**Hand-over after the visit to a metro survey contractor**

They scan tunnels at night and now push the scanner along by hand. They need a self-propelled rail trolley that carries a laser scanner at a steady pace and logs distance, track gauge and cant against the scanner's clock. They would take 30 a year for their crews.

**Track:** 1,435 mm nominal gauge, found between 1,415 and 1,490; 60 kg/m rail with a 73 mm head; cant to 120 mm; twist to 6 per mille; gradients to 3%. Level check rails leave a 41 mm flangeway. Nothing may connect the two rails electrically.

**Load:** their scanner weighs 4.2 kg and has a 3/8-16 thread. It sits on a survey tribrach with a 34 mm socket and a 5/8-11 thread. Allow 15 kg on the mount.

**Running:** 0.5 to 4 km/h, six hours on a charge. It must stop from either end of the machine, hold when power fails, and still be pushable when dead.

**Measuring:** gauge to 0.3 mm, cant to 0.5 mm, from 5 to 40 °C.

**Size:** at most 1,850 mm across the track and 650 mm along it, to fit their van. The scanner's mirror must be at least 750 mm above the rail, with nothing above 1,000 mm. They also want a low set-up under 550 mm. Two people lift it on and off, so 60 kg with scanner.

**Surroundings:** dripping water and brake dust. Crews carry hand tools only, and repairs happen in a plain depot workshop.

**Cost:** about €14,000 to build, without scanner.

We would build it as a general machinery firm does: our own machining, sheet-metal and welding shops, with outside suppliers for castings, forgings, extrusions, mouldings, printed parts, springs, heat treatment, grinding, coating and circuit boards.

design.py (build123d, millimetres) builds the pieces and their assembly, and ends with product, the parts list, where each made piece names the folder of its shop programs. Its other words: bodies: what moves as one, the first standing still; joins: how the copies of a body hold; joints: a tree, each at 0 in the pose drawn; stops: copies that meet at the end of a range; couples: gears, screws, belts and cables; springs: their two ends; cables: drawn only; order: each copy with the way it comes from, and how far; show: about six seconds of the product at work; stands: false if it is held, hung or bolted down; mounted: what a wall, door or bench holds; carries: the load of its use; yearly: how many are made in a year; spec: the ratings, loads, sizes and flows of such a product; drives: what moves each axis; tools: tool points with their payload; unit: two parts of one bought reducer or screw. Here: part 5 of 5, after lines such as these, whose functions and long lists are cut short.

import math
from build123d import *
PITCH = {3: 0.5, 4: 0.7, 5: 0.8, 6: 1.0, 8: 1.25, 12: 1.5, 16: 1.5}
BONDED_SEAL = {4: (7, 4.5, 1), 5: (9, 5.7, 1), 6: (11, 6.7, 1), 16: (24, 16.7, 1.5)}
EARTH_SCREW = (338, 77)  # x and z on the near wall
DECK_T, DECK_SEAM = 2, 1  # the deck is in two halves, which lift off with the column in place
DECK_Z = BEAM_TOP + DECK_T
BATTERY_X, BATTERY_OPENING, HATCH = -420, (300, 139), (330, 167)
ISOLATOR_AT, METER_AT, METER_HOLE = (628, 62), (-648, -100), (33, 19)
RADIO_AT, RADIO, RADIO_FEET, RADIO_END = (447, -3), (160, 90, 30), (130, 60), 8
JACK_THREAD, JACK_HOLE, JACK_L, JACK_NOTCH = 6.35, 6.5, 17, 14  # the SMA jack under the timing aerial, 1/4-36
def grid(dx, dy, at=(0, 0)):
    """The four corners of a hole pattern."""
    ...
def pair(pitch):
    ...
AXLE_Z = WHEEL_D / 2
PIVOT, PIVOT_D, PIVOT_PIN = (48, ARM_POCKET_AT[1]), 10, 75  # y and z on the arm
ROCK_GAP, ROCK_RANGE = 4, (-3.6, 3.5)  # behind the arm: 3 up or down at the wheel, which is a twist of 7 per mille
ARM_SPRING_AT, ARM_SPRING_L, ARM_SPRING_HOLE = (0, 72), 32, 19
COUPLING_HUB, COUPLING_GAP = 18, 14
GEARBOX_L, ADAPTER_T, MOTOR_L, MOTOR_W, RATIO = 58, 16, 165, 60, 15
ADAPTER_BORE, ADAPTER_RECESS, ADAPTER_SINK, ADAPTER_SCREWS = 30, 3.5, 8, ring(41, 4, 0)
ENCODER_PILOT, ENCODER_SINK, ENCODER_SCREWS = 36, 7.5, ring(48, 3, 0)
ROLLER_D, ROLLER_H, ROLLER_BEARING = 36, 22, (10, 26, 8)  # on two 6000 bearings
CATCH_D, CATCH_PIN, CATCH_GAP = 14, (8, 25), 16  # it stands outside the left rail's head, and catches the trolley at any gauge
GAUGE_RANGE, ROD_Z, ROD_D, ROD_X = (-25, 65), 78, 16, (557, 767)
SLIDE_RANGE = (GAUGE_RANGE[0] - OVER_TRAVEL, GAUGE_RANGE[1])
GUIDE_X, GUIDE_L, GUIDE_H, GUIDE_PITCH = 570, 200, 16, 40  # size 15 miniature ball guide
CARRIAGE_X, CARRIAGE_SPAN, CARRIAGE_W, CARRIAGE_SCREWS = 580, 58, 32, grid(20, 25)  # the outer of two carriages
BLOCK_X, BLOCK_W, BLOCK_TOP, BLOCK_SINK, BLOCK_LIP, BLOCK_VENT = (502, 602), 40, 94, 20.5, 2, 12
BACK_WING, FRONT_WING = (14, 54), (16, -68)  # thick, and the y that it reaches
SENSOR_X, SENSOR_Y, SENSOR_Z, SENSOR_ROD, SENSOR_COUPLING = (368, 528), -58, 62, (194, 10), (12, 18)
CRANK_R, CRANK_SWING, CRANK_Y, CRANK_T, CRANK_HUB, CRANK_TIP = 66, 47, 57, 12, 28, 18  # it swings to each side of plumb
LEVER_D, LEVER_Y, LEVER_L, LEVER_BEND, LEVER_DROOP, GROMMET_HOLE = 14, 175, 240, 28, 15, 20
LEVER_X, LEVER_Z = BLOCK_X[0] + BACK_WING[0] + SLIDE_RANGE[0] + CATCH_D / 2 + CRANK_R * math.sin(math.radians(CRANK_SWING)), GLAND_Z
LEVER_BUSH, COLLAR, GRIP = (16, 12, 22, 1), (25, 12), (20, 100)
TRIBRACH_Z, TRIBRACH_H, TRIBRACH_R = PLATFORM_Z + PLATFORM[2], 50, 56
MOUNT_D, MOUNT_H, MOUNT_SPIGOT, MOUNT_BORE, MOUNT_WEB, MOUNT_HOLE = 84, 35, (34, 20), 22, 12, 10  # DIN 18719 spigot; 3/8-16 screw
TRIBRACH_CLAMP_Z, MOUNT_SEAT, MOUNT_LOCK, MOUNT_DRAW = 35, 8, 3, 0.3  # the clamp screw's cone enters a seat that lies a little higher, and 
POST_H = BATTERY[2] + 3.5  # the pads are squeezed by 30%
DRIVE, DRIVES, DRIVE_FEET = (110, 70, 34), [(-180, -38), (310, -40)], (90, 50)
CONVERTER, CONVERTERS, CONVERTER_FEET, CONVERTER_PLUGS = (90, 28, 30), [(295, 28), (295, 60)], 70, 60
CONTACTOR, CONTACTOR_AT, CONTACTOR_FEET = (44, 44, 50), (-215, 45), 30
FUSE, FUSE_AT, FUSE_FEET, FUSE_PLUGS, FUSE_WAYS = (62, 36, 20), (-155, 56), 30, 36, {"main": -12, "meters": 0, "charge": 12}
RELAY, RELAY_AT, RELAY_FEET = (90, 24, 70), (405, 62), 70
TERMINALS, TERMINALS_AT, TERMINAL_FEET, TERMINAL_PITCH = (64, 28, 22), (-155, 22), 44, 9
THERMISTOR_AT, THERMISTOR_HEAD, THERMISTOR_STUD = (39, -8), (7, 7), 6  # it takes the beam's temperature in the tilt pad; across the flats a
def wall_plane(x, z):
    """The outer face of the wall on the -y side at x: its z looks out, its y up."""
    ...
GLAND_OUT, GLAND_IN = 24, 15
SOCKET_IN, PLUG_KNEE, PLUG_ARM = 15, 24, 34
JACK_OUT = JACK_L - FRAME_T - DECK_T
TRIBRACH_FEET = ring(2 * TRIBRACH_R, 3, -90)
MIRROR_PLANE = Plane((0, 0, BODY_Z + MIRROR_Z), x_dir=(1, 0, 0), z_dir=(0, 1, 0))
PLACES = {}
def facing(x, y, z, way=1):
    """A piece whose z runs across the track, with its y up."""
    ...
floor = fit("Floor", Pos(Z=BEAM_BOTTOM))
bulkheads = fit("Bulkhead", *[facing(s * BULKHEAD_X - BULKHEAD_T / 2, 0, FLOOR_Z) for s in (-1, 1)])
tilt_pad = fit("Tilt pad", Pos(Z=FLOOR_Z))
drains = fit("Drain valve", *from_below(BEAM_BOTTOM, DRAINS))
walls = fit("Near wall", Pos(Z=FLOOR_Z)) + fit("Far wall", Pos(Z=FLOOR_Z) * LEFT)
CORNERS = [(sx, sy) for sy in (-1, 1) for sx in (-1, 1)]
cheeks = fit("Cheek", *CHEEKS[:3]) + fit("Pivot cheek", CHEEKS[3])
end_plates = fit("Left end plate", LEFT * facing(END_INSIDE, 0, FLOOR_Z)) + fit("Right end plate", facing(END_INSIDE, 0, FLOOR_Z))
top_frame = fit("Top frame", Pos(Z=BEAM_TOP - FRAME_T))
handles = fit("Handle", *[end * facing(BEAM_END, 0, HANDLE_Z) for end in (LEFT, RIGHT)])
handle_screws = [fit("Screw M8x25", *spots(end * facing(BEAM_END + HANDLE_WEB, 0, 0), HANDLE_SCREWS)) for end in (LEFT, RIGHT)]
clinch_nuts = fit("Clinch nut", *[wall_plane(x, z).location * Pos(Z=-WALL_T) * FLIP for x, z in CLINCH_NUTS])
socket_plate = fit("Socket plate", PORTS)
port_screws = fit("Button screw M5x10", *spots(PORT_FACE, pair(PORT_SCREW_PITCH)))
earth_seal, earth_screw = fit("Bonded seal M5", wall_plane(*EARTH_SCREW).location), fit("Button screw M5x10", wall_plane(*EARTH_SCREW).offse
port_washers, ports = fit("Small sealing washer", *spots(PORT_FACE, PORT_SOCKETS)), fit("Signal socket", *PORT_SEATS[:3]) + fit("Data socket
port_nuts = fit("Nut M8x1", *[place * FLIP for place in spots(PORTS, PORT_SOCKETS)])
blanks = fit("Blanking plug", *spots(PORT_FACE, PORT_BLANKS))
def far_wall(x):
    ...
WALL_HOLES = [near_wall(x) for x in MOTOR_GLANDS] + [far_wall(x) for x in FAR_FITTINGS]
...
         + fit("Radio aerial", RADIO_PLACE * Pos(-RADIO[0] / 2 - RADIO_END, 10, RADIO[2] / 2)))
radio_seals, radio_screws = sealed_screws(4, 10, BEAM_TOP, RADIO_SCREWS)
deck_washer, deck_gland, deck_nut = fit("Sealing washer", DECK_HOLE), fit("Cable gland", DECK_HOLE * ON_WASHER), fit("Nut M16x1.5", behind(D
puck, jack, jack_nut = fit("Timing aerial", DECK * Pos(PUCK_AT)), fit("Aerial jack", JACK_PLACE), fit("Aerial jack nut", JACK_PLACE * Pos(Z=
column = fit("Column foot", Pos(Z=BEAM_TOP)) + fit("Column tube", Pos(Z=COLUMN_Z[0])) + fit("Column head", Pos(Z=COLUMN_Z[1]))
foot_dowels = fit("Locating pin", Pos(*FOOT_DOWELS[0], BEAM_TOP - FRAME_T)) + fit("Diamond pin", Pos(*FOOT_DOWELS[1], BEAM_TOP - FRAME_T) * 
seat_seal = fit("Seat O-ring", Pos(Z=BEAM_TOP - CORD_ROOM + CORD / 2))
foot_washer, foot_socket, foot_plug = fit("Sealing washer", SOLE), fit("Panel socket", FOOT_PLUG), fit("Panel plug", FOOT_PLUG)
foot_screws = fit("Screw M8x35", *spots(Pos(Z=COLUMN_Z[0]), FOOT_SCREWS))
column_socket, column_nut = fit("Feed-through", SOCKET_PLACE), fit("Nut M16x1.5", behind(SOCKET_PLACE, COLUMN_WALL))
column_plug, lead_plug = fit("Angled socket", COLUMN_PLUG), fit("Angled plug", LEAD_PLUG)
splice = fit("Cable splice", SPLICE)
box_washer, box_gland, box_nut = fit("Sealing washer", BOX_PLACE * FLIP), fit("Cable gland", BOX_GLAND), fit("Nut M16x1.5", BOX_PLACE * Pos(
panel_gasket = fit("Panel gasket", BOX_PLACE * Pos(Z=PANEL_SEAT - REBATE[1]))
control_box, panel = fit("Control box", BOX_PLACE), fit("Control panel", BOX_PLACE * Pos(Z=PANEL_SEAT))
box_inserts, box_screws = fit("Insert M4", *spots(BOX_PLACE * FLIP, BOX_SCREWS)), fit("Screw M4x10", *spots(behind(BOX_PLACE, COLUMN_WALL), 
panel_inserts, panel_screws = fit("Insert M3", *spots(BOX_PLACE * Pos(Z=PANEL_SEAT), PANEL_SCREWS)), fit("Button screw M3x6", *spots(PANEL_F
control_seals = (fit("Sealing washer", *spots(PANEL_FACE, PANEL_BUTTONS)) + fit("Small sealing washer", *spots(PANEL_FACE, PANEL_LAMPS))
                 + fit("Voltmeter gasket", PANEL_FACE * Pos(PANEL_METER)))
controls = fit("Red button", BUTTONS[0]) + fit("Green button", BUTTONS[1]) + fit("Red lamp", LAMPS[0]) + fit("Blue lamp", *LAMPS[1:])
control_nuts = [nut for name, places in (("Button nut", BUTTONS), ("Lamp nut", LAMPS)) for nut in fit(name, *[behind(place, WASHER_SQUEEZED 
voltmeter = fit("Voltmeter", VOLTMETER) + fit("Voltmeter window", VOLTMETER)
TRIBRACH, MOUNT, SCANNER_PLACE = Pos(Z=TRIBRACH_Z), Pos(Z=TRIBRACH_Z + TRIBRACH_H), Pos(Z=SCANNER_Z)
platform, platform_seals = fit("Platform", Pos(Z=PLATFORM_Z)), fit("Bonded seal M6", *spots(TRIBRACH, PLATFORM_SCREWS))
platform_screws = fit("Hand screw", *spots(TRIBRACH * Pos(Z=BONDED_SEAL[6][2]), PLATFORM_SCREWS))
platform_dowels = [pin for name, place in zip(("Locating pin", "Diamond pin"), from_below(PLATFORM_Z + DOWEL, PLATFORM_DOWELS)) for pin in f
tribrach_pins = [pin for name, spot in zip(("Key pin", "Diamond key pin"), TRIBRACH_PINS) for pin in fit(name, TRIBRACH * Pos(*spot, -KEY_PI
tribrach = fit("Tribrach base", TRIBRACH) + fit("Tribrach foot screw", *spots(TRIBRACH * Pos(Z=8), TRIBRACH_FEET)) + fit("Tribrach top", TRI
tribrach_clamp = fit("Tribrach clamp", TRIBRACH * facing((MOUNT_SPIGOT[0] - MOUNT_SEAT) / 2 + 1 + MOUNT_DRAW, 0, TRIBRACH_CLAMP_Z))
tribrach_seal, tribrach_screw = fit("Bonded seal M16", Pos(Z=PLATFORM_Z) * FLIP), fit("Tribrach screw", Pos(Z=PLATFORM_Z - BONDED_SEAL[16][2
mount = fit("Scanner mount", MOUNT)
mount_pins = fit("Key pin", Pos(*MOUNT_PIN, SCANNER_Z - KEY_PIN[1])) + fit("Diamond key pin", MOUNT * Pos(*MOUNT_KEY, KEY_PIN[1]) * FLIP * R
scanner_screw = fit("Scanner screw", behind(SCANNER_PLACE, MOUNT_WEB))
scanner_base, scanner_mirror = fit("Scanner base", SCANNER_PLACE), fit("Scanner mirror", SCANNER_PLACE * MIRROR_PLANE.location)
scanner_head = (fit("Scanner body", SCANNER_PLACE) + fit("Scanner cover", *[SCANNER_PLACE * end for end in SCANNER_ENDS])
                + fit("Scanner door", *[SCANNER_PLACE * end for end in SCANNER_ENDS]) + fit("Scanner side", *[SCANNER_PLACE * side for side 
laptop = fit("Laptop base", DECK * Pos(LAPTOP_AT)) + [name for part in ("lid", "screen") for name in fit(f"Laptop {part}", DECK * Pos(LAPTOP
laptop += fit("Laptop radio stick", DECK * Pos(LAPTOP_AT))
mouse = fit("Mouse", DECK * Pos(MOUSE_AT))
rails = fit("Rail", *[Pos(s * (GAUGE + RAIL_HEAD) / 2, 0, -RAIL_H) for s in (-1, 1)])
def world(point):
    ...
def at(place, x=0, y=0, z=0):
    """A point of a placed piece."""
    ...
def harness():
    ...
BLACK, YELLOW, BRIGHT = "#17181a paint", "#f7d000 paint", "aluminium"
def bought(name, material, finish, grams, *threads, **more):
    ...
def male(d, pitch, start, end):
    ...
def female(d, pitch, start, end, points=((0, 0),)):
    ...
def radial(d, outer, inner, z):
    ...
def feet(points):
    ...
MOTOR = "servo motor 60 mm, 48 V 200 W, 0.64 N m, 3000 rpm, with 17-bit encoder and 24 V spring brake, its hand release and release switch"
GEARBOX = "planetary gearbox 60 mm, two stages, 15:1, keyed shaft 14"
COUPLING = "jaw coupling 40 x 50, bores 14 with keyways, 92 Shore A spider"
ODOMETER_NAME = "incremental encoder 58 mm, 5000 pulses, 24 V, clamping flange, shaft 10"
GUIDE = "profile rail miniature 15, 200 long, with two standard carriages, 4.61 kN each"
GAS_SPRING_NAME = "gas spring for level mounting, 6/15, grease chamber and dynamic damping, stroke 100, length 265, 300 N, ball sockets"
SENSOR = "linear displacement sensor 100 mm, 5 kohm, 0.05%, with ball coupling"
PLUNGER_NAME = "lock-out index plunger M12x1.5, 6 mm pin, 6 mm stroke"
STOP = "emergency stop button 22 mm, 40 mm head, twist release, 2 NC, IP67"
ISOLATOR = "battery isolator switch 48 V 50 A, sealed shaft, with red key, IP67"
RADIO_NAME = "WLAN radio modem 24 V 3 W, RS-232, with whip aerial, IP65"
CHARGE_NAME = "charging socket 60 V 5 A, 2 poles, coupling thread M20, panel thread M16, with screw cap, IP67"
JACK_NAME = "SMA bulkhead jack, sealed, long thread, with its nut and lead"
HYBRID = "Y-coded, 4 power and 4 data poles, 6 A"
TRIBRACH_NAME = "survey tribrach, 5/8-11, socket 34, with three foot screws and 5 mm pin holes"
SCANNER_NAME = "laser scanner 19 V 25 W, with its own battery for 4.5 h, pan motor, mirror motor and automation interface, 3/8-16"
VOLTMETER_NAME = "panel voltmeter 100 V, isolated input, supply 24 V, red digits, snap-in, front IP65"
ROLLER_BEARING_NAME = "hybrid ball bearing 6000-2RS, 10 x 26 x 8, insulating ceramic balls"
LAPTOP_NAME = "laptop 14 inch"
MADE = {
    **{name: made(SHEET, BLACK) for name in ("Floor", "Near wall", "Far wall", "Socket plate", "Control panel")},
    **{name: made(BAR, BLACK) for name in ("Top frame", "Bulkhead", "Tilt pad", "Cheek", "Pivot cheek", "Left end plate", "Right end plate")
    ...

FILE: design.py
STANDARD = {
    **{name: "ISO4762 " + name.split()[-1] for name in PLACES if name.startswith("Screw M")},
    **{name: "ISO7380 " + name.split()[-1] for name in PLACES if name.startswith("Button screw M")},
    **{name: "ISO4026 " + name.split()[-1] for name in PLACES if name.startswith("Set screw M")},
    **{name: "ISO2338 " + name.split()[-1] for name in PLACES if name.startswith("Dowel ")},
    **{name: "ISO4035 " + name.split()[-1] for name in PLACES if name.startswith("Nut M")},
    **{f"Wheel bearing {part} ring": "BEARING 6004" for part in ("inner", "outer")},
    "Lock nut M16x1.5": "ISO10511 M16x1.5", "Cap O-ring": "ORING 106.5x2",
    "Washer M16": "ISO7089 M16", "Clinch nut": "CLINCH M5", "Standoff": "STANDOFF M3x12", "Insert M4": "INSERT M4x8", "Insert M3": "INSERT M3x5",
}

BOUGHT = {
    "Shaft circlip": bought("shaft circlip DIN 471 20 x 1.2, groove 19 x 1.3", "spring steel", "blackened steel", 1.3),
    "Bore circlip": bought("bore circlip DIN 472 42 x 1.75, groove 44.5 x 1.85", "spring steel", "blackened steel", 5.4),
    "Lip seal": bought("rotary shaft seal 25 x 35 x 7, type A, nbr", "rubber", "black rubber", 7),
    "Seat O-ring": bought("O-ring 172 x 2, EPDM", "rubber EPDM", "black rubber", 2),
    **{name: bought("closed-cell EPDM foam strip 5 x 3, self-adhesive, cut to length", "foam", "black foam", 2) for name in GASKETS},
    **{f"Bonded seal M{d}": bought(f"bonded seal M{d}, {bore} x {outer} x {thick}, nitrile", "zinc steel", "zinc steel", round(0.009 * d * d, 2)) for d, (outer, bore, thick) in BONDED_SEAL.items()},
    "Locating pin": bought("round locating pin 8 x 16, shank p6, head e7, hardened and ground", "stainless steel 420", "stainless steel", 6),
    "Diamond pin": bought("diamond locating pin 8 x 16, e7, hardened and ground", "stainless steel 420", "stainless steel", 5),
    "Key pin": bought("round locating pin 5 x 14, shank p6, head e7, hardened and ground", "stainless steel 420", "stainless steel", 2),
    "Diamond key pin": bought("diamond locating pin 5 x 14, e7, hardened and ground", "stainless steel 420", "stainless steel", 2),
    **{f"Roller bearing {part} ring": bought(ROLLER_BEARING_NAME, "stainless steel 420", "stainless steel", grams) for part, grams in (("inner", 6), ("outer", 11))},
    "Pivot bush": bought("flanged plain bush 10 x 12 x 7, flange 18, plastic", "PA6", "dark grey plastic", 0.56),
    "Lever bush": bought("flanged plain bush 14 x 16 x 12, flange 22, plastic", "PA6", "dark grey plastic", 1.08),
    "Lever collar": bought("shaft collar DIN 705 A 14, stainless", "stainless steel 303", "stainless steel", 30, radial(6, COLLAR[0] / 2, LEVER_D / 2, COLLAR[1] / 2)),
    "Lever grommet": bought("sealing grommet for a 20 mm hole, 3 mm panel, lip 14, EPDM", "rubber EPDM", "black rubber", 1.8),
    "Lever grip": bought("push-on grip 14 x 100", "rubber", "black rubber", 20),
    "Spring pin": bought("slotted spring pin ISO 8752 5 x 28, heavy duty, 17.54 kN", "spring steel", "oiled spring steel", 2.57),
    "Gauge spring": bought(GAS_SPRING_NAME, "mild steel S235", "black paint", 70),
    "Gauge spring rod": bought(GAS_SPRING_NAME, "steel C35", "chrome", 36),
    "Gauge spring stud": bought(GAS_SPRING_NAME, "zinc steel", "zinc steel", 6, male(6, 1, 0, -10)),
    "Catch pin": bought("shoulder screw 8 x 25, M6, ISO 7379, 12.9", "steel", "bright steel", 17, male(6, 1, -2.6, -11)),
    "Tyre sleeve": bought("compression limiter M5, 8 x 12, knurled", "brass", "brass", 2.9),
    "Hub key": bought("parallel key DIN6885 A 6 x 6 x 25, steel C45", "steel C45", "bright steel", 6.7),
    "Stub key": bought("parallel key DIN6885 A 5 x 5 x 16, steel C45", "steel C45", "bright steel", 2.9),
    "Roller pin": bought("shoulder screw 10 x 25, M8, ISO 7379, 12.9", "steel", "bright steel", 29, male(8, 1.25, -2.8, -13)),
    "Roller sleeve": bought("spacer sleeve 14 x 10.2 x 3, stainless", "stainless steel 304", "stainless steel", 1.7),
    "Roller spacer": bought("spacer sleeve 14 x 10.2 x 6, stainless", "stainless steel 304", "stainless steel", 3.4),
    "Coupling hub": bought(COUPLING, "aluminium", BRIGHT, 66, radial(5, 20, 9.3, COUPLING_HUB / 2)),
    "Coupling spider": bought(COUPLING, "TPU", "yellow plastic", 10),
    "Gearbox housing": bought(GEARBOX, "steel", "#dfdcc8 aluminium", 640, *female(4, 0.7, -GEARBOX_L, 10 - GEARBOX_L, ADAPTER_SCREWS)),
    "Gearbox output": bought(GEARBOX, "steel", "bright steel", 260),
    "Gearbox input": bought(GEARBOX, "steel", "bright steel", 200),
    "Motor housing": bought(MOTOR, "aluminium", BLACK, 330),
    "Motor stator": bought(MOTOR, "copper", "copper", 480),
    "Motor brake": bought(MOTOR, "steel", BLACK, 420),
    "Motor encoder": bought(MOTOR, "PBT-GF30", "black plastic", 110),
    "Motor rotor": bought(MOTOR, "steel", "bright steel", 360),
    "Brake release": bought(MOTOR, "steel", "blackened steel", 36),
    "Cable strap": bought("hook-and-loop cable strap 18 x 300", "fabric", "yellow fabric", 4),
    "Odometer body": bought(ODOMETER_NAME, "aluminium", BRIGHT, 220, *female(3, 0.5, 0, -8, ENCODER_SCREWS)),
    "Odometer shaft": bought(ODOMETER_NAME, "stainless steel 304", "stainless steel", 60),
    "Bellows coupling": bought("bellows coupling 30 x 55, bores 10 and 14 with keyway", "aluminium", BRIGHT, 60, radial(5, 15, 5, 6)),
    "Guide rail": bought(GUIDE, "stainless steel 420", "stainless steel", 212),
    "Guide carriage": bought(GUIDE, "stainless steel 420", "stainless steel", 59, *female(3, 0.5, GUIDE_H, GUIDE_H - 4, CARRIAGE_SCREWS)),
    "Gauge sensor body": bought(SENSOR, "aluminium", BRIGHT, 110),
    "Gauge sensor rod": bought(SENSOR, "stainless steel 304", "stainless steel", 40, male(5, 0.8, 0, -SENSOR_ROD[1])),
    "Rod wiper": bought("rod wiper 16 x 22 x 5/7, metal case, nbr", "rubber", "black rubber", 3),
    "Buffer": bought("rubber buffer 15 x 15, stud M4 x 10", "rubber", "black rubber", 5, male(4, 0.7, 0, -10)),
    "Plunger body": bought(PLUNGER_NAME, "zinc steel", "zinc steel", 16, male(12, 1.5, -1, -20)),
    "Plunger knob": bought(PLUNGER_NAME, "steel", "black", 16),
    "Handle": bought("tubular handle 25, 200 centres, front mounting, for M8", "aluminium", BLACK, 380),
    "Servo drive": bought("servo drive 48 V, 10 A, 20 A peak, CAN, safe torque off, with braking clamp and a brake output that holds at half voltage", "aluminium", "dark grey paint", 380, *feet(grid(*DRIVE_FEET))),
    "24 V converter": bought("isolated DC converter 48 V to 24 V 3 A", "aluminium", BRIGHT, 150, *feet(pair(CONVERTER_FEET))),
    "19 V converter": bought("isolated DC converter 48 V to 19 V 4 A, with isolated 24 V enable input", "aluminium", BRIGHT, 150, *feet(pair(CONVERTER_FEET))),
    "Contactor": bought("DC contactor 48 V 50 A, coil 24 V with economiser, 1.7 W held, with precharge and mirror contact", "PBT-GF30", "black plastic", 140, *feet(pair(CONTACTOR_FEET))),
    "Fuse": bought("fuse block 58 V, 3 ways, with fuses of 20 A, 5 A and 1 A", "PA6", "black plastic", 55, *feet(pair(FUSE_FEET))),
    "Safety relay": bought("safety relay 24 V, two channels, cross-fault detection, monitored reset, 3 NO 6 A", "PA6", "yellow plastic", 150, *feet(pair(RELAY_FEET))),
    "Cable saddle": bought("self-adhesive cable saddle 20 x 26, opening 20 x 6", "PA6", "black plastic", 2),
    "Drain valve": bought("duckbill drain valve for a 10 mm hole, 3 mm panel, EPDM", "rubber EPDM", "black rubber", 1),
    "Breather": bought("pressure equalising vent M16 x 1.5, IP67", "PA6", "black plastic", 5, male(16, 1.5, 0, -SOCKET_IN)),
    "Reset button": bought("panel push button 16 mm, 24 V, blue, IP67", "PA6", "blue plastic", 10, male(16, 1, 0, -15)),
    "Terminal block": bought("distribution terminal block, 7 ways, 32 A", "PA6", "grey plastic", 55, *feet(pair(TERMINAL_FEET))),
    "Tilt sensor": bought("tilt sensor 24 V, two axes, level mounting, 10 degrees, 0.01 degree, CAN", "aluminium", "blue paint", 110),
    "Beam thermistor": bought("NTC thermistor probe 10 kohm, 1%, insulated, M4 stud, with two-core lead", "aluminium", BRIGHT, 3, male(4, PITCH[4], 0, -THERMISTOR_STUD)),
    "Battery": bought("lithium battery 48 V 10 Ah, with protection board, thermistor and lifting straps", "ABS", "#22406e plastic", 4000),
    "Battery post": bought("round standoff 12 x 83.5, M6 both ends, with spanner flats", "aluminium", BRIGHT, 25, *female(6, 1, 0, 16), *female(6, 1, POST_H, POST_H - 16)),
    "Post sleeve": bought("closed-cell EPDM foam tube 12 x 3, cut to length", "foam", "black foam", 1),
    "Tray liner": bought("closed-cell EPDM foam strip 15 x 3, self-adhesive, cut to length", "foam", "black foam", 1),
    "Clamp screw": bought("knurled hand screw M6 x 20", "stainless steel 303", "stainless steel", 35, male(6, 1, 0, -20)),
    "Hand screw": bought("knurled hand screw M6 x 25, tall", "stainless steel 303", "blackened steel", 39, male(6, 1, 0, -25)),
    "Stop button body": bought(STOP, "PA6", "black plastic", 14, male(22, 1.5, -0.5, -13)),
    "Stop button head": bought(STOP, "PA6", "#f0381e plastic", 14),
    "Stop button nut": bought(STOP, "PA6", "grey plastic", 4, *female(22, 1.5, -DECK_T, -DECK_T - 6)),
    "Stop button contacts": bought(STOP, "PA6", "grey plastic", 28),
    "Isolator body": bought(ISOLATOR, "PA6", "black plastic", 70, male(22, 1.5, 0, 12)),
    "Isolator key": bought(ISOLATOR, "PA6", "#f0381e plastic", 10),
    "Isolator nut": bought(ISOLATOR, "PA6", "#f0381e plastic", 4, *female(22, 1.5, 0, 6)),
    "Battery meter": bought("battery meter 48 V, snap-in, front IP65", "ABS", "black plastic", 12),
    "Battery meter window": bought("battery meter 48 V, snap-in, front IP65", "acrylic", "#3a3a28 plastic", 1),
    "Meter gasket": bought("panel gasket 36 x 22 x 1, closed-cell EPDM foam", "foam", "black foam", 0.1),
    "Voltmeter": bought(VOLTMETER_NAME, "ABS", "black plastic", 18),
    "Voltmeter window": bought(VOLTMETER_NAME, "acrylic", "#e8202c plastic", 1),
    "Voltmeter gasket": bought("panel gasket 48 x 29 x 1, closed-cell EPDM foam", "foam", "black foam", 0.1),
    **{f"{colour} button": bought(f"panel push button 16 mm, 24 V, {colour.lower()}, IP67", "PA6", f"{colour.lower()} plastic", 10, male(16, 1, 0, -15)) for colour in ("Red", "Green")},
    **{f"{colour} lamp": bought(f"signal lamp 8 mm, LED 24 V, {colour.lower()}, IP67", "PA6", f"{colour.lower()} plastic", 4, male(8, 0.75, 0, -12)) for colour in ("Red", "Blue")},
    "Button nut": bought("panel nut M16x1", "brass", "nickel", 3, *female(16, 1, 0, 3)),
    "Lamp nut": bought("panel nut M8x0.75", "brass", "nickel", 1, *female(8, 0.75, 0, 2.5)),
    "Cable gland": bought("cable gland M16 x 1.5, long thread, cable 4 to 8 mm, nylon, IP68", "PA6", "black plastic", 7, male(16, 1.5, 0, -GLAND_IN)),
    "Sealing washer": bought("sealing washer M16, 20 x 16 x 1.2, EPDM", "rubber EPDM", "black rubber", 0.2),
    "Small sealing washer": bought("sealing washer M8, 11 x 8 x 1.2, EPDM", "rubber EPDM", "black rubber", 0.1),
    "Switch washer": bought("sealing washer for 22 mm switches, 30 x 22 x 1.2, EPDM", "rubber EPDM", "black rubber", 0.5),
    "Cable splice": bought("moulded conduit end, conduit 12, cable 9", "TPU", "black plastic", 9),
    "Power socket": bought(f"M12 hybrid socket, {HYBRID}, panel thread M16", "brass", "nickel", 22, male(16, 1.5, 0, -SOCKET_IN), *female(12, 1, 4, -5)),
    "Angled plug": bought(f"M12 hybrid plug, angled, {HYBRID}", "TPU", "black plastic", 28, male(12, 1, 4, -4)),
    "Angled socket": bought(f"M12 hybrid cable socket, angled, {HYBRID}", "TPU", "black plastic", 28, *female(12, 1, 4, 13)),
    "Feed-through": bought(f"M12 hybrid feed-through, {HYBRID}, panel thread M16", "brass", "nickel", 26, male(16, 1.5, 0, -SOCKET_IN), male(12, 1, 4, 12),
                           *female(12, 1, -SOCKET_IN, 9 - SOCKET_IN)),
    "Charge socket": bought(CHARGE_NAME, "PA6", "black plastic", 12, male(16, 1.5, 0, -SOCKET_IN), male(20, 1, 4, 14)),
    "Charge cap": bought(CHARGE_NAME, "PA6", "black plastic", 4, *female(20, 1, 4, 15)),
    "Panel socket": bought("circular socket with moulded lead, keyed, 9 poles, 60 V, panel thread M16", "brass", "nickel", 22, male(16, 1.5, 0, -SOCKET_IN), *female(12, 1, 4, -5)),
    "Panel plug": bought("circular plug, angled, keyed, 9 poles, 60 V", "TPU", "black plastic", 28, male(12, 1, 4, -4)),
    "Signal socket": bought("M8 signal socket, keyed, 3 poles, potted", "brass", "nickel", 7, male(8, 1, 0, -12)),
    "Data socket": bought("M8 socket for USB, keyed, 4 poles, potted", "brass", "nickel", 7, male(8, 1, 0, -12)),
    "Blanking plug": bought("sealing plug for an 8 mm hole, 2 mm panel, domed head 12, EPDM", "rubber EPDM", "grey rubber", 0.4),
    "Radio": bought(RADIO_NAME, "aluminium", BRIGHT, 420, *feet(grid(*RADIO_FEET))),
    "Radio lid": bought(RADIO_NAME, "ABS", "#47708c plastic", 25),
    "Radio end": bought(RADIO_NAME, "ABS", "black plastic", 12),
    "Radio socket": bought(RADIO_NAME, "brass", "brass", 5),
    "Radio aerial": bought(RADIO_NAME, "TPE", "white plastic", 8),
    "Timing aerial": bought("satellite timing aerial 3.3 V, screw-on, SMA", "ASA", "#f2d400 plastic", 45, *female(JACK_THREAD, 0.706, 0, JACK_OUT + 0.5)),
    "Aerial jack": bought(JACK_NAME, "brass", "nickel", 6, male(JACK_THREAD, 0.706, 0, JACK_L)),
    "Aerial jack nut": bought(JACK_NAME, "brass", "nickel", 0.4, *female(JACK_THREAD, 0.706, 0, 1.8)),
    "Tribrach base": bought(TRIBRACH_NAME, "aluminium", BLACK, 280, *female(15.875, 2.309, 0, 16)),
    "Tribrach foot screw": bought(TRIBRACH_NAME, "brass", "black plastic", 55, male(8, 0.5, 20, 30)),
    "Tribrach top": bought(TRIBRACH_NAME, "aluminium", "#b5e3c0 paint", 380, radial(6, 44, MOUNT_SPIGOT[0] / 2, TRIBRACH_CLAMP_Z), *female(8, 0.5, 28, 40, TRIBRACH_FEET)),
    "Tribrach clamp": bought("clamp screw M6 x 44 with knob, cone point and locking patch", "stainless steel 303", "blackened steel", 25, male(6, 1, 2, 44)),
    "Tribrach screw": bought("tripod fixing screw 5/8-11 x 28", "brass", "nickel", 120, male(15.875, 2.309, 0, -28)),
    "Scanner screw": bought("socket cap screw 3/8-16 x 7/8", "stainless steel 304", "stainless steel", 20, male(9.525, 1.588, 0, -22.2)),
    "Scanner base": bought(SCANNER_NAME, "aluminium", "#25282b paint", 550, *female(9.525, 1.588, 0, 12)),
    "Scanner body": bought(SCANNER_NAME, "aluminium", "#b4c0cc paint", 3110),
    "Scanner cover": bought(SCANNER_NAME, "PC", "#4d6680 plastic", 50),
    "Scanner door": bought(SCANNER_NAME, "PC", "#2f3f48 plastic", 30),
    "Scanner side": bought(SCANNER_NAME, "PC", "#55687c plastic", 20),
    "Scanner mirror": bought(SCANNER_NAME, "aluminium", "chrome", 300),
    "Laptop base": bought(LAPTOP_NAME, "ABS", "#161819 plastic", 1200, prop=True),
    "Laptop lid": bought(LAPTOP_NAME, "ABS", "#161819 plastic", 300, prop=True),
    "Laptop screen": bought(LAPTOP_NAME, "glass", "#20303c plastic", 100, prop=True),
    "Laptop radio stick": bought(LAPTOP_NAME, "ABS", "#161819 plastic", 5, prop=True),
    "Mouse": bought("wired mouse", "ABS", "white plastic", 80, prop=True),
    "Rail": bought("rail 60 kg/m", "steel", "#6e5a4c steel", 75000, prop=True),
}

WHEELS = ["left wheel", "right wheel", "odometer wheel", "idler wheel"]
ROTORS = ["left rotor", "right rotor"]
ROLLER_NAMES, CATCH_NAMES = ["near left roller", "far left roller", "gauge roller"], ["left catch roller", "crank roller"]
STOP_NAMES, RELEASE_NAMES = ["left stop", "right stop"], ["left brake release", "right brake release"]
WHEEL_CARRIERS, ROLLER_CARRIERS, CATCH_CARRIERS = ["frame"] * 3 + ["sprung arm"], ["frame", "frame", "gauge"], ["frame", "cocking lever"]


def nth(k, *lists):
    """The k-th copy, or set of copies, of each list that has one."""
    picked = [names[k] for names in lists if k < len(names)]
    return [name for entry in picked for name in ([entry] if isinstance(entry, str) else entry)]


MOVING = {
    **{name: nth(k, axles, *inner_rings, spacers, shaft_clips, hub_keys, stub_keys, cores, hubs, hub_sleeves, hub_screws, tyres, tyre_sleeves, tyre_screws,
                 washers, axle_nuts, caps, cap_rings, axle_hubs, gearbox_hubs, axle_grubs, gearbox_grubs, spiders, outputs) for k, name in enumerate(WHEELS)},
    **{name: nth(k, rotors, suns) for k, name in enumerate(ROTORS)},
    **{name: nth(k, rollers, *roller_outers) for k, name in enumerate(ROLLER_NAMES)},
    **{name: [catches[k]] for k, name in enumerate(CATCH_NAMES)},
    **{name: [stop_heads[k]] for k, name in enumerate(STOP_NAMES)},
    **{name: [releases[k]] for k, name in enumerate(RELEASE_NAMES)},
    "sprung arm": [*nth(3, arms, cartridges, cartridge_screws, *outer_rings, bore_clips, seals), *nth(1, covers, cover_screws), *pivot_bushes],
    "gauge": [*nth(1, sensor, spring, spring_studs), *carriages, *block, *block_screws, *rod, *rod_pins, *leg, *leg_screws, *nth(2, roller_pins, roller_sleeves, roller_spacers, *roller_inners)],
    "cocking lever": [*lever, *grip, *crank, *crank_pin, *crank_stop, catch_pins[1], *collar, *collar_grub],
    "latch": [plunger[1]], "isolator": isolator_key, "scanner head": scanner_head, "mirror": scanner_mirror,
}
MOVING["odometer wheel"] += [odometer[1], *bellows, *bellows_grub]
EVERY_COPY = [f"{piece}-{k + 1}" for piece, places in PLACES.items() for k in range(len(places))]
FRAME = [name for name in EVERY_COPY if name not in rails and not any(name in body for body in MOVING.values())]


def joint(name, kind, place, axis, on="frame", moves=None, **more):
    return {"name": name, "type": kind, "on": on, "moves": moves or name, "at": world(place.position), "axis": axis, **more}


def joined(how, these, those):
    """Joins each copy to its fellow, or to the one copy given."""
    return [[a, b, how] for a, b in zip(these, those * len(these) if len(those) == 1 else those)]


def put(names, way=None, travel=0, **more):
    return {"put": list(names), **({"from": [round(v, 4) for v in way], "travel": travel} if way else {}), **more}


def bring(names, *moves):
    """Parts that come in round a corner; the moves lead from their place outward."""
    return put(names, path=[[round(v, 3) for v in move] for move in moves])


def outward(place, way=1):
    return tuple(Plane(place).z_dir * way)


def group(name, *steps):
    return {"group": name, "steps": list(steps)}


ABOVE, BELOW, NEAR, FAR, WEST, EAST = (0, 0, 1), (0, 0, -1), (0, -1, 0), (0, 1, 0), (-1, 0, 0), (1, 0, 0)


def roller_group(k):
    return group(f"roller {k + 1}", put([rollers[k]]), put(nth(k, roller_inners[0], roller_outers[0]), BELOW, 12), put([roller_spacers[k]], ABOVE, 20),
                 put(nth(k, roller_inners[1], roller_outers[1]), ABOVE, 12))


def roller_steps(k):
    return [put([roller_sleeves[k]], BELOW, 10), put([f"@roller {k + 1}"], BELOW, 30), put([roller_pins[k]], BELOW, 50)]


def catch_steps(k, way=BELOW):
    return [put([catches[k]], way, 10), put([catch_pins[k]], way, 40)]


def guide_steps(k):
    """What hangs under a left arm."""
    return [put([bar_dowels[k]], BELOW, 12), put([bars[k]], BELOW, 20), put(bar_screws[k], BELOW, 20), *roller_steps(k),
            put([f"@skid {k + 1}"], BELOW, 20), put(skid_screws[k], BELOW, 25)]


def corner_groups(k):
    """A spindle, a wheel and a roller are built on the bench, and go on to an arm."""
    out, back, to_beam = outward(AXLES[k]), outward(AXLES[k], -1), (0, -CORNERS[k][1], 0)
    coupling = [put([axle_hubs[k]], back, 25), put([axle_grubs[k]], ABOVE, 15)] if k < 2 else []
    seat = [put(arm_dowels[k], to_beam, 15)] if k < 3 else [
        *[bring([bush], (way * 8, 0, 0), (0, -40, 0)) for bush, way in zip(pivot_bushes, (-1, 1))], put(arm_spring, to_beam, 35)]
    return [
        group(f"spindle {k + 1}", put([axles[k]]), put(nth(k, inner_rings[1], outer_rings[1]), back, 75), put([spacers[k]], back, 65),
              put(nth(k, inner_rings[0], outer_rings[0]), back, 40), put([shaft_clips[k]], back, 30), put([cartridges[k]], out, 120), put([bore_clips[k]], back, 30),
              put([seals[k]], out, 65), put(nth(k, hub_keys, stub_keys), ABOVE, 10), *coupling),
        group(f"hub {k + 1}", put([hubs[k]]), put(tyre_sleeves[k], back, 20), put(hub_sleeves[k], out, 20), put([cores[k]], back, 80), put(hub_screws[k], out, 30)),
        group(f"wheel {k + 1}", put([tyres[k]]), put([f"@hub {k + 1}"], back, 65), put(tyre_screws[k], back, 30)),
        group(f"cap {k + 1}", put([caps[k]]), put([cap_rings[k]], in_place="opened")),
        group(f"corner {k + 1}", put([arms[k]]), *seat, put([f"@spindle {k + 1}"], out, 50), put(cartridge_screws[k], out, 25),
              put([f"@wheel {k + 1}"], out, 95), put([washers[k]], out, 30), put([axle_nuts[k]], out, 25), put([f"@cap {k + 1}"], out, 15),
              *([] if k % 2 else guide_steps(k // 2))),
    ]


def drive_groups(k):
    out = outward(AXLES[k])
    return [group(f"gearbox {k + 1}", put(nth(k, gearboxes, outputs, suns)), put([gearbox_hubs[k]], out, 25), put([gearbox_grubs[k]], ABOVE, 15), put([spiders[k]], out, 20))]


def drive_steps(k):
    parts = (([f"@gearbox {k + 1}"], 55), (gearbox_screws[k], 85), ([adapters[k]], 15), (adapter_screws[k], 30), (nth(k, motors, stators, brakes, releases, motor_encoders, rotors), 35), (motor_screws[k], 180))
    return [*[bring(names, outward(AXLES[k], -clear), (0, -100, 0)) for names, clear in parts], put([straps[k]], in_place="wound")]

def stop_steps(k):
    return [put([stop_washers[k]], ABOVE, 5), put(nth(k, stops, stop_heads), ABOVE, 20), put([stop_nuts[k]], BELOW, 15), put([stop_contacts[k]], BELOW, 15)]


def wall_steps():
    """Glands and sockets go in from outside, and their nuts come down through the top frame."""
    for place, washer, fitting, nut in zip(WALL_HOLES, wall_washers, wall_fittings, wall_nuts):
        x, y, _ = place.position
        yield put([washer], outward(place), 5)
        yield put([fitting], outward(place), 18)
        yield bring([nut], outward(place, -25), (math.copysign(BATTERY_X, x) - x, -y / 2, 0), (0, 0, 60))


def corner_steps():
    """Every screw that holds an arm goes in from outside."""
    for k, (_, side) in enumerate(CORNERS[:3]):
        yield put([f"@corner {k + 1}"], (0, side, 0), 20)
        yield put(arm_bolts[k], (0, side, 0), 130)
    yield from (put(pivot_block, FAR, 10), put(pivot_screws, FAR, 50), put(["@corner 4"], FAR, 40), put(pivot_pin, WEST, 80), put(pivot_grub, FAR, 90))


ORDER = [
    *[roller_group(k) for k in range(3)], *[group(f"skid {k + 1}", put([skids[k]]), put(skid_sleeves[k], ABOVE, 15)) for k in range(2)],
    group("catch", put(catch_bracket), *catch_steps(0)), *[step for k in range(4) for step in corner_groups(k)], *drive_groups(0), *drive_groups(1),
    group("near wall", put(walls[:1]), put(clinch_nuts[:2], FAR, 10), put(clinch_nuts[2:], outward(wall_plane(*EARTH_SCREW).location, -1), 10)),
    group("odometer", put([covers[0]]), put(odometer, EAST, 40), put(odometer_screws, WEST, 15), put(bellows, WEST, 20), put(bellows_grub, ABOVE, 15)),
    group("socket plate", put(socket_plate), put(port_washers, NEAR, 5), put(ports + blanks, NEAR, 15), put(port_nuts, FAR, 15)),
    group("pedestal", put(pedestal), put(lever_bushes[:1], NEAR, 15), put(lever_bushes[1:], FAR, 15)),
    group("slide", put(bed), put(guide + carriages, ABOVE, 20), put(guide_screws[:1] + guide_screws[3:], ABOVE, 20),
          put(guide_screws[1:3], ABOVE, 20, aside={carriages[0]: [-20, 0, 0], carriages[1]: [25, 0, 0]}), put(anchor, ABOVE, 20), put(anchor_screws, ABOVE, 20),
          put(["@pedestal"], ABOVE, 20), put(pedestal_screws, ABOVE, 20)),
    group("crank", put(crank), put(crank_stop, FAR, 15), *catch_steps(1, NEAR)),
    group("lever", put(lever), put(grip, outward(LEVER * facing(0, 0, 0)), 105)),
    group("block", put(block), put(rod, EAST, 50), put(rod_pins[:1], NEAR, 40)),
    group("leg", put(leg), *roller_steps(2)),
    group("tray", put(tray), put(liners[:1], NEAR, 10), put(liners[1:], FAR, 10)),
    group("clamp", put(clamp), put(pads, BELOW, 10)),
    group("left deck", put(decks[:1]), *stop_steps(0), put(meter_gasket, ABOVE, 5), put(battery_meter, ABOVE, 25)),
    group("right deck", put(decks[1:]), *stop_steps(1), put(isolator_washer, BELOW, 5), put(isolator, BELOW, 20), put(isolator_nut, ABOVE, 15),
          put(isolator_key, ABOVE, 15, turn={"at": world((*ISOLATOR_AT, DECK_Z)), "axis": [0, 0, 1], "angle": 90}), put(radio, ABOVE, 10), put(radio_seals, BELOW, 5), put(radio_screws, BELOW, 15),
          put(deck_washer, ABOVE, 5), put(deck_gland, ABOVE, 15), put(deck_nut, BELOW, 12), put(deck_saddles, BELOW, 5)),
    group("panel", put(panel), put(control_seals, NEAR, 5), put(controls, NEAR, 30), put(control_nuts, FAR, 30), put(voltmeter, NEAR, 25)),
    group("control box", put(control_box), put(box_inserts, FAR, 10), put(panel_inserts, NEAR, 10),
          put(box_washer, FAR, 5), put(box_gland, FAR, 20), put(box_nut, NEAR, 70), put(panel_gasket, NEAR, 10)),
    group("column", put(column[:1]), put(column[1:2], ABOVE, 10), put(column[2:], ABOVE, 10), put(column_socket, NEAR, 20), put(column_nut, FAR, 15), put(lead_plug, FAR, 12),
          put(["@control box"], NEAR, 30), bring(box_screws, (0, 45, 0), (0, 0, 60), (100, 0, 0)),
          put(foot_washer, BELOW, 5), put(foot_socket, BELOW, 18), put(foot_plug, BELOW, 12), put(["@panel"], NEAR, 30), put(panel_screws, NEAR, 10)),
    group("platform", put(platform), put(platform_dowels, BELOW, 12), put(tribrach_pins, ABOVE, 12), put(tribrach, ABOVE, 10), put(tribrach_seal, BELOW, 5), put(tribrach_screw, BELOW, 35)),
    group("scanner", put(mount), put(mount_pins[:1], ABOVE, 12), put(mount_pins[1:], BELOW, 12), put(scanner_base + scanner_head + scanner_mirror, ABOVE, 12), put(scanner_screw, BELOW, 70)),
    group("trolley",
          put(floor), put(bulkheads, ABOVE, 10), put(tilt_pad, ABOVE, 125), put(top_frame, ABOVE, 10), put(["@near wall"], NEAR, 45), put(walls[1:], FAR, 45),
          put(cheeks[:2], NEAR, 15), put(cheeks[2:], FAR, 15), put(end_plates[:1], WEST, 15), put(end_plates[1:], EAST, 15),
          put(standoffs, BELOW, 15), put(drains, BELOW, 8), put(foot_dowels, ABOVE, 12), *corner_steps(),
          *drive_steps(0), *drive_steps(1), bring(["@odometer"], (70, 0, 0), (0, 100, 0)), bring(cover_screws[0], (70, 0, 0), (0, 100, 0)),
          bring(covers[1:], (-10, 0, 0), (0, 100, 0)), bring(cover_screws[1], (-25, 0, 0), (0, 100, 0)),
          put(handles[:1], WEST, 10), put(handle_screws[0], WEST, 110), put(handles[1:], EAST, 10), put(handle_screws[1], EAST, 110),
          put(["@catch"], WEST, 10), put(catch_screws, WEST, 90),
          *wall_steps(), put(charge_cap, outward(CHARGE_PLACE), 15), put(["@socket plate"], NEAR, 15), put(port_screws, NEAR, 12),
          *[put(part, outward(wall_plane(*EARTH_SCREW).location), 12) for part in (earth_seal, earth_screw)],
          *[bring(saddles, (0, 0, -5), (0, way * 45, 0), (0, 0, 40)) for saddles, way in zip(rim_saddles, (1, -1))],
          bring(jack, (0, 0, -20), (0, 40, 0), (0, 0, 60)), put(jack_nut, ABOVE, 12), put(thermistor, ABOVE, 125), put(tilt, ABOVE, 125), put(tilt_screws, ABOVE, 125),
          put(wiper, EAST, 10), put(buffers[1:], EAST, 10), put(latch_block, EAST, 10), put(latch_screws, EAST, 65), put(plunger, FAR, 25),
          bring(["@slide"], (-10, -4, 0), (0, 0, 140)), put(bed_seals, BELOW, 5), put(bed_screws, BELOW, 14),
          put(grommet, outward(far_wall(LEVER_X)), 10), bring(["@crank"], (0, -10, 0), (0, 0, 100)), bring(collar, (-50, 0, 0), (0, -30, 0), (0, 0, 60)), put(["@lever"], FAR, 90),
          put(crank_pin + collar_grub, outward(CRANK_PIN_PLACE), 60),
          bring(["@block"], (-105, 0, 0), (0, 0, 115)), put(block_screws, ABOVE, 45), bring(sensor, (-12, 0, 0), (0, 0, 130)), put(sensor_screws, ABOVE, 15),
          put(["@leg"], EAST, 40), put(rod_pins[1:], NEAR, 30), put(leg_screws, NEAR, 30),
          put(spring + spring_studs, ABOVE, 110), bring(buffers[:1], (-30, 0, 0), (0, 0, 110)),
          put(units, ABOVE, 135), put(unit_seals, BELOW, 5), put(unit_screws, BELOW, 12),
          put(boards, ABOVE, 125), put(board_screws, ABOVE, 10),
          put(["@tray"], ABOVE, 135), put(posts, ABOVE, 130), put(post_seals, BELOW, 5), put(post_screws, BELOW, 20), put(post_sleeves, ABOVE, 130),
          put(gaskets, ABOVE, 10), put(seat_seal, ABOVE, 10),
          put(["@column"], ABOVE, 40), put(foot_screws, ABOVE, 40), put(["@platform"], ABOVE, 25), put(platform_seals, ABOVE, 5), put(platform_screws, ABOVE, 28),
          bring(["@left deck"], (0, 0, 50), (-110, 0, 0), (0, 0, 30)), bring(["@right deck"], (0, 0, 50), (110, 0, 0), (0, 0, 30)),
          put(deck_screws, ABOVE, 12), put(cleats, ABOVE, 10), put(cleat_screws, ABOVE, 22), put(puck, ABOVE, 16),
          put(battery, ABOVE, 135), put(["@clamp"], ABOVE, 55), put(clamp_screws, ABOVE, 62), put(hatch, ABOVE, 10), put(hatch_screws, ABOVE, 12),
          put(["@scanner"], ABOVE, 25), put(tribrach_clamp, EAST, 35), put(column_plug, NEAR, 12), put(splice, NEAR, 12), put(far_plug, outward(FAR_PLUG), 12)),
    put(rails), put(["@trolley"], ABOVE, 40), put(laptop, ABOVE, 20), put(mouse, ABOVE, 20),
]

# Every screw is set with medium threadlocker, which also seals the threads that go through the beam's skin; hand screws and lock nuts go in dry.
# Arms, pivot block and handles are bedded on liquid gasket.
# The axle nuts get 40 N m. The slide bed's screws are tightened once the rod has found its place in the wiper.
# The rod is bonded and pinned in its block on the bench; the leg is pinned first, and then clamped with 6 N m.
# The gas spring is clipped on at full length, with the slide run out and both carriages still on their rail; then the slide is drawn in for the inner buffer.
JOINS = [
    # TIG welds, filler 5356
    *joined("weld", bulkheads + walls + cheeks + end_plates, floor), *joined("weld", bulkheads + walls + cheeks + end_plates, top_frame), *joined("weld", bulkheads, tilt_pad),
    *joined("weld", cheeks[::2], end_plates[:1]), *joined("weld", cheeks[1::2], end_plates[1:]), *joined("weld", column[::2], column[1:2]),
    *joined("weld", cheeks[:2], walls[:1]), *joined("weld", cheeks[2:], walls[1:]),
    *joined("press", standoffs, floor), *joined("press", clinch_nuts, walls[:1]),
    *[[pin, seat, how] for pins, seat in zip([foot_dowels, platform_dowels, tribrach_pins, mount_pins, *arm_dowels], top_frame + platform * 2 + mount + arms)
      for pin, how in zip(pins, ("press", "glue"))],
    *joined("glue", rod, block), *joined("clamp", leg, rod), *joined("press", rod_pins, rod), *joined("press", rod_pins, block + leg),
    *joined("press", pivot_bushes, arms[3:]), *joined("press", bar_dowels, arms[::2]), *joined("press", lever_bushes, pedestal),
    *joined("press", crank_pin + crank_stop, crank), *joined("press", crank_pin + grip, lever),
    *[join for sleeves, seat in zip(tyre_sleeves + hub_sleeves + skid_sleeves, hubs * 2 + skids) for join in joined("press", sleeves, [seat])],
    *[join for rings in inner_rings for join in joined("press", rings, axles)],
    *[join for rings in roller_outers for join in joined("press", rings, rollers)],
    *joined("press", seals, cartridges), *joined("press", wiper, end_plates[1:]),
    # A cap is held by the friction of its squeezed O-ring
    *joined("press", cap_rings, caps), *joined("press", cap_rings, tyres),
    # The bought tribrach keeps its foot screws in its base with a spring plate, and they turn there
    *joined("press", tribrach[1:4], tribrach[:1]),
    # The inserts are melted in
    *joined("press", box_inserts + panel_inserts, control_box),
    *joined("snap", shaft_clips, axles), *joined("snap", bore_clips, cartridges), *joined("snap", blanks, socket_plate),
    *joined("snap", drains, floor), *joined("snap", grommet, walls[1:]),
    *joined("snap", battery_meter[:1], decks[:1]), *joined("snap", voltmeter[:1], panel),
    *joined("glue", battery_meter[1:] + voltmeter[1:], battery_meter[:1] + voltmeter[:1]),
    *joined("tie", straps, motor_encoders), *joined("glue", pads, clamp), *joined("glue", liners, tray), *joined("press", post_sleeves, posts), *joined("glue", gaskets, top_frame),
    *joined("glue", sum(rim_saddles, []), top_frame), *joined("glue", deck_saddles, decks[1:]),
    # Two screws hold the socket plate on a bed of sealant
    *joined("glue", socket_plate, walls[:1]),
    *joined("rests", laptop[:1], hatch), *joined("rests", mouse, decks[:1]),
]

TOP_SPEED = round(math.degrees(4e6 / 3600 / AXLE_Z))  # degrees a second at 4 km/h
RUN = 350


def running(to, mirror, seconds):
    """A run along the track: the wheels and the three rollers that touch turn with it."""
    wheel, roller = math.degrees(to / AXLE_Z), math.degrees(2 * to / ROLLER_D)
    turns = {**{name: wheel for name in WHEELS}, **dict(zip(ROLLER_NAMES, (roller, roller, -roller)))}
    return {"move": {"travel": to, "mirror": mirror, **{name: round(angle) for name, angle in turns.items()}}, "seconds": seconds}


def lever_at(gauge):
    """Where the lever stands when its crank's roller is about to meet the block at this gauge."""
    reach = LEVER_X - CATCH_D / 2 - BLOCK_X[0] - BACK_WING[0] - gauge
    return round(CRANK_SWING + math.degrees(math.asin(reach / CRANK_R)) - 1, 1)


def cocking(gauge, lever, pan, seconds):
    return {"move": {"gauge": gauge, "cocking lever": lever, "pan": pan}, "seconds": seconds}


STROKE = [cocking(gauge, lever_at(gauge), 45 - 1.5 * gauge, 0.25) for gauge in (SLIDE_RANGE[0] * k / 2 for k in (1, 2, 1, 0))]


product = {
    "name": "Self-propelled tunnel scanning trolley",
    "yearly": 30,
    "pieces": {**{name: {"folder": name.lower().replace(" ", "_"), **entry} for name, entry in MADE.items()},
               **{name: {"bought": size, **({"finish": "stainless steel"} if name.startswith("Button") else {})} for name, size in STANDARD.items()}, **BOUGHT},
    "bodies": {"track": rails, "frame": FRAME, **MOVING},
    "stands": False, "mounted": rails,
    "joins": JOINS,
    "joints": [
        joint("travel", "slide", Location(), [0, 1, 0], "track", "frame", range=[-RUN, RUN], lifts_off=True),
        joint("sprung arm", "hinge", ARMS[3] * Pos(0, *PIVOT), [1, 0, 0], range=list(ROCK_RANGE)),
        *[joint(name, "hinge", axle, [-1, 0, 0], on) for name, axle, on in zip(WHEELS, AXLES, WHEEL_CARRIERS)],
        *[joint(name, "hinge", motor, [-1, 0, 0]) for name, motor in zip(ROTORS, MOTORS)],
        joint("gauge", "slide", Pos(CARRIAGE_X, 0, ROD_Z), [1, 0, 0], range=list(SLIDE_RANGE)),
        # The crank only pushes: the slide runs free of it while the lever lies parked
        joint("cocking lever", "hinge", LEVER, [0, 1, 0], range=[0, 2 * CRANK_SWING], after={"gauge": SLIDE_RANGE[0]}, holds_by="hand"),
        *[joint(name, "hinge", roller, [round(v) for v in outward(roller)], on) for name, roller, on in zip(ROLLER_NAMES + CATCH_NAMES, ROLLERS + CATCHES, ROLLER_CARRIERS + CATCH_CARRIERS)],
        joint("latch", "slide", PLUNGER, [0, -1, 0], range=[0, 6], after={"gauge": SLIDE_RANGE[0]}, holds_by=plunger),
        *[joint(name, "hinge", place, [0, 0, way], range=[0, 90], holds_by=[handle, brake]) for name, place, way, handle, brake in zip(RELEASE_NAMES, RELEASES, (1, -1), releases, brakes)],
        *[joint(name, "slide", place, [0, 0, -1], range=[0, 5], holds_by=[head, body]) for name, place, head, body in zip(STOP_NAMES, STOPS, stop_heads, stops)],
        joint("isolator", "hinge", ISOLATOR_PLACE, [0, 0, 1], range=[0, 90], holds_by=isolator_key + isolator),
        joint("pan", "hinge", SCANNER_PLACE, [0, 0, 1], moves="scanner head", range=[-180, 180]),
        joint("mirror", "hinge", SCANNER_PLACE * MIRROR_PLANE.location, [0, 1, 0], "scanner head"),
    ],
    "stops": [{"joint": "gauge", "at": SLIDE_RANGE[0], "between": [leg[0], buffers[1]]}, {"joint": "gauge", "at": SLIDE_RANGE[1], "between": [block[0], buffers[0]]},
              *[{"joint": "sprung arm", "at": end, "between": [arms[3], *edge]} for end, edge in zip(ROCK_RANGE, (floor, top_frame))],
              *[{"joint": "cocking lever", "at": end, "between": crank_stop + pedestal} for end in (0, 2 * CRANK_SWING)]],
    "couples": [{"follows": ROTORS[k], "drive": WHEELS[k], "ratio": RATIO, "between": [suns[k], outputs[k]], "unit": True} for k in range(2)],
    "springs": [{"copy": arm_spring[0], "from": ["frame", world(at(ARM_SPRING_PLACE))], "to": ["sprung arm", world(at(ARM_SPRING_PLACE, z=ARM_SPRING_L))]}],
    "drives": [
        *[{"joint": WHEELS[k], "by": [stators[k], rotors[k]], "rated": 9, "peak": 18, "speed": TOP_SPEED, "brake": True} for k in range(2)],
        {"joint": "pan", "by": [scanner_base[0], scanner_head[0]], "rated": 1, "peak": 2, "speed": 30},
        {"joint": "mirror", "by": [scanner_head[0], scanner_mirror[0]], "rated": 0.05, "peak": 0.15, "speed": 97 * 360},
    ],
    "carries": [{"on": platform, "newtons": 150}],
    "tools": [{"on": platform[0], "at": world((0, 0, TRIBRACH_Z)), "payload_kg": 15}],
    # 48 V, battery, 20 A fuse, isolator, terminal block: both converters, and through the contactor both servo drives (5 A each), all on 1.5 mm2 or more.
    # 48 V behind the isolator, 1 A fuse: the deck's battery meter, and through the controller the input of the panel's voltmeter.
    # Charging: the capped two-pole socket, which is larger than any other plug, and a 5 A fuse lead to the battery's charge port.
    # Each drive: its motor, its 24 V brake and the brake's release switch by the power cable, its encoder by the encoder cable; CAN, 24 V and enable from the controller, to which it reports the battery's volts.
    # One drive holds the speed and the other copies its torque, so that they don't steer against the gauge spring.
    # 24 V 3 A, converter: controller, and through its 2 A fuse the safety relay, the drives' logic, odometer, tilt sensor, radio (RS-232) and panel.
    # Stop circuit: two channels of the safety relay, each through one contact of both stop buttons. One output feeds the contactor's coil, another the drives' safe torque off
    # and their brakes. It closes again only at the reset button, and only if the contactor's mirror contact shows it open; the controller sees it and goes on logging.
    # 5 V and 3.3 V, controller: its logic, the gauge sensor and the synchroniser, which serves the timing aerial, three pulse sockets and the USB socket for the records.
    # 3.3 V through 10 kohm, controller: the beam's thermistor. The beam grows, so the controller adds 0.032 mm to the gauge for each kelvin above that of calibration.
    # 19 V 4 A, converter, with CAN, trigger and mirror pulse from the synchroniser: far socket, outside cable, feed-through in the column, scanner's lead.
    # The controller enables this converter for the first 2 h of a charge; the scanner then goes on from its own battery.
    # In the low position the scanner's lead plugs straight into the outside cable, and the trolley is started and halted by radio.
    # The leads to the decks hang in saddles; their spare length lies over the boards, away from the slide, and is drawn short
    "cables": harness(),
    "order": ORDER,
    "show": [cocking(0, lever_at(0), 45, 0.5), *STROKE, cocking(0, 0, 0, 0.5),
             running(-300, 1440, 1.6), running(300, 3600, 2.2), running(0, 4680, 1.2)],
    # The mean draw at 4 km/h: 18.5 W of standing loads and 2 h in 6 of the scanner's 28 W, both through 90% converters, and 42 W of drives, with 10 N of drag
    # and 0.04 N m of idle drag in each motor and gearbox. That is 70 W, and 90% of the 480 Wh pack lasts 6.2 h
    "spec": {"grams": 61700, "volts": 48, "watts": 70, "run_hours": 6,
             "loads": [*[{"on": handle, "newtons": 600, "way": [0, 0, 1]} for handle in handles], *[{"joint": wheel, "newton_metres": 18} for wheel in WHEELS[:2]],
                       {"joint": "cocking lever", "newtons": 150}]},
}
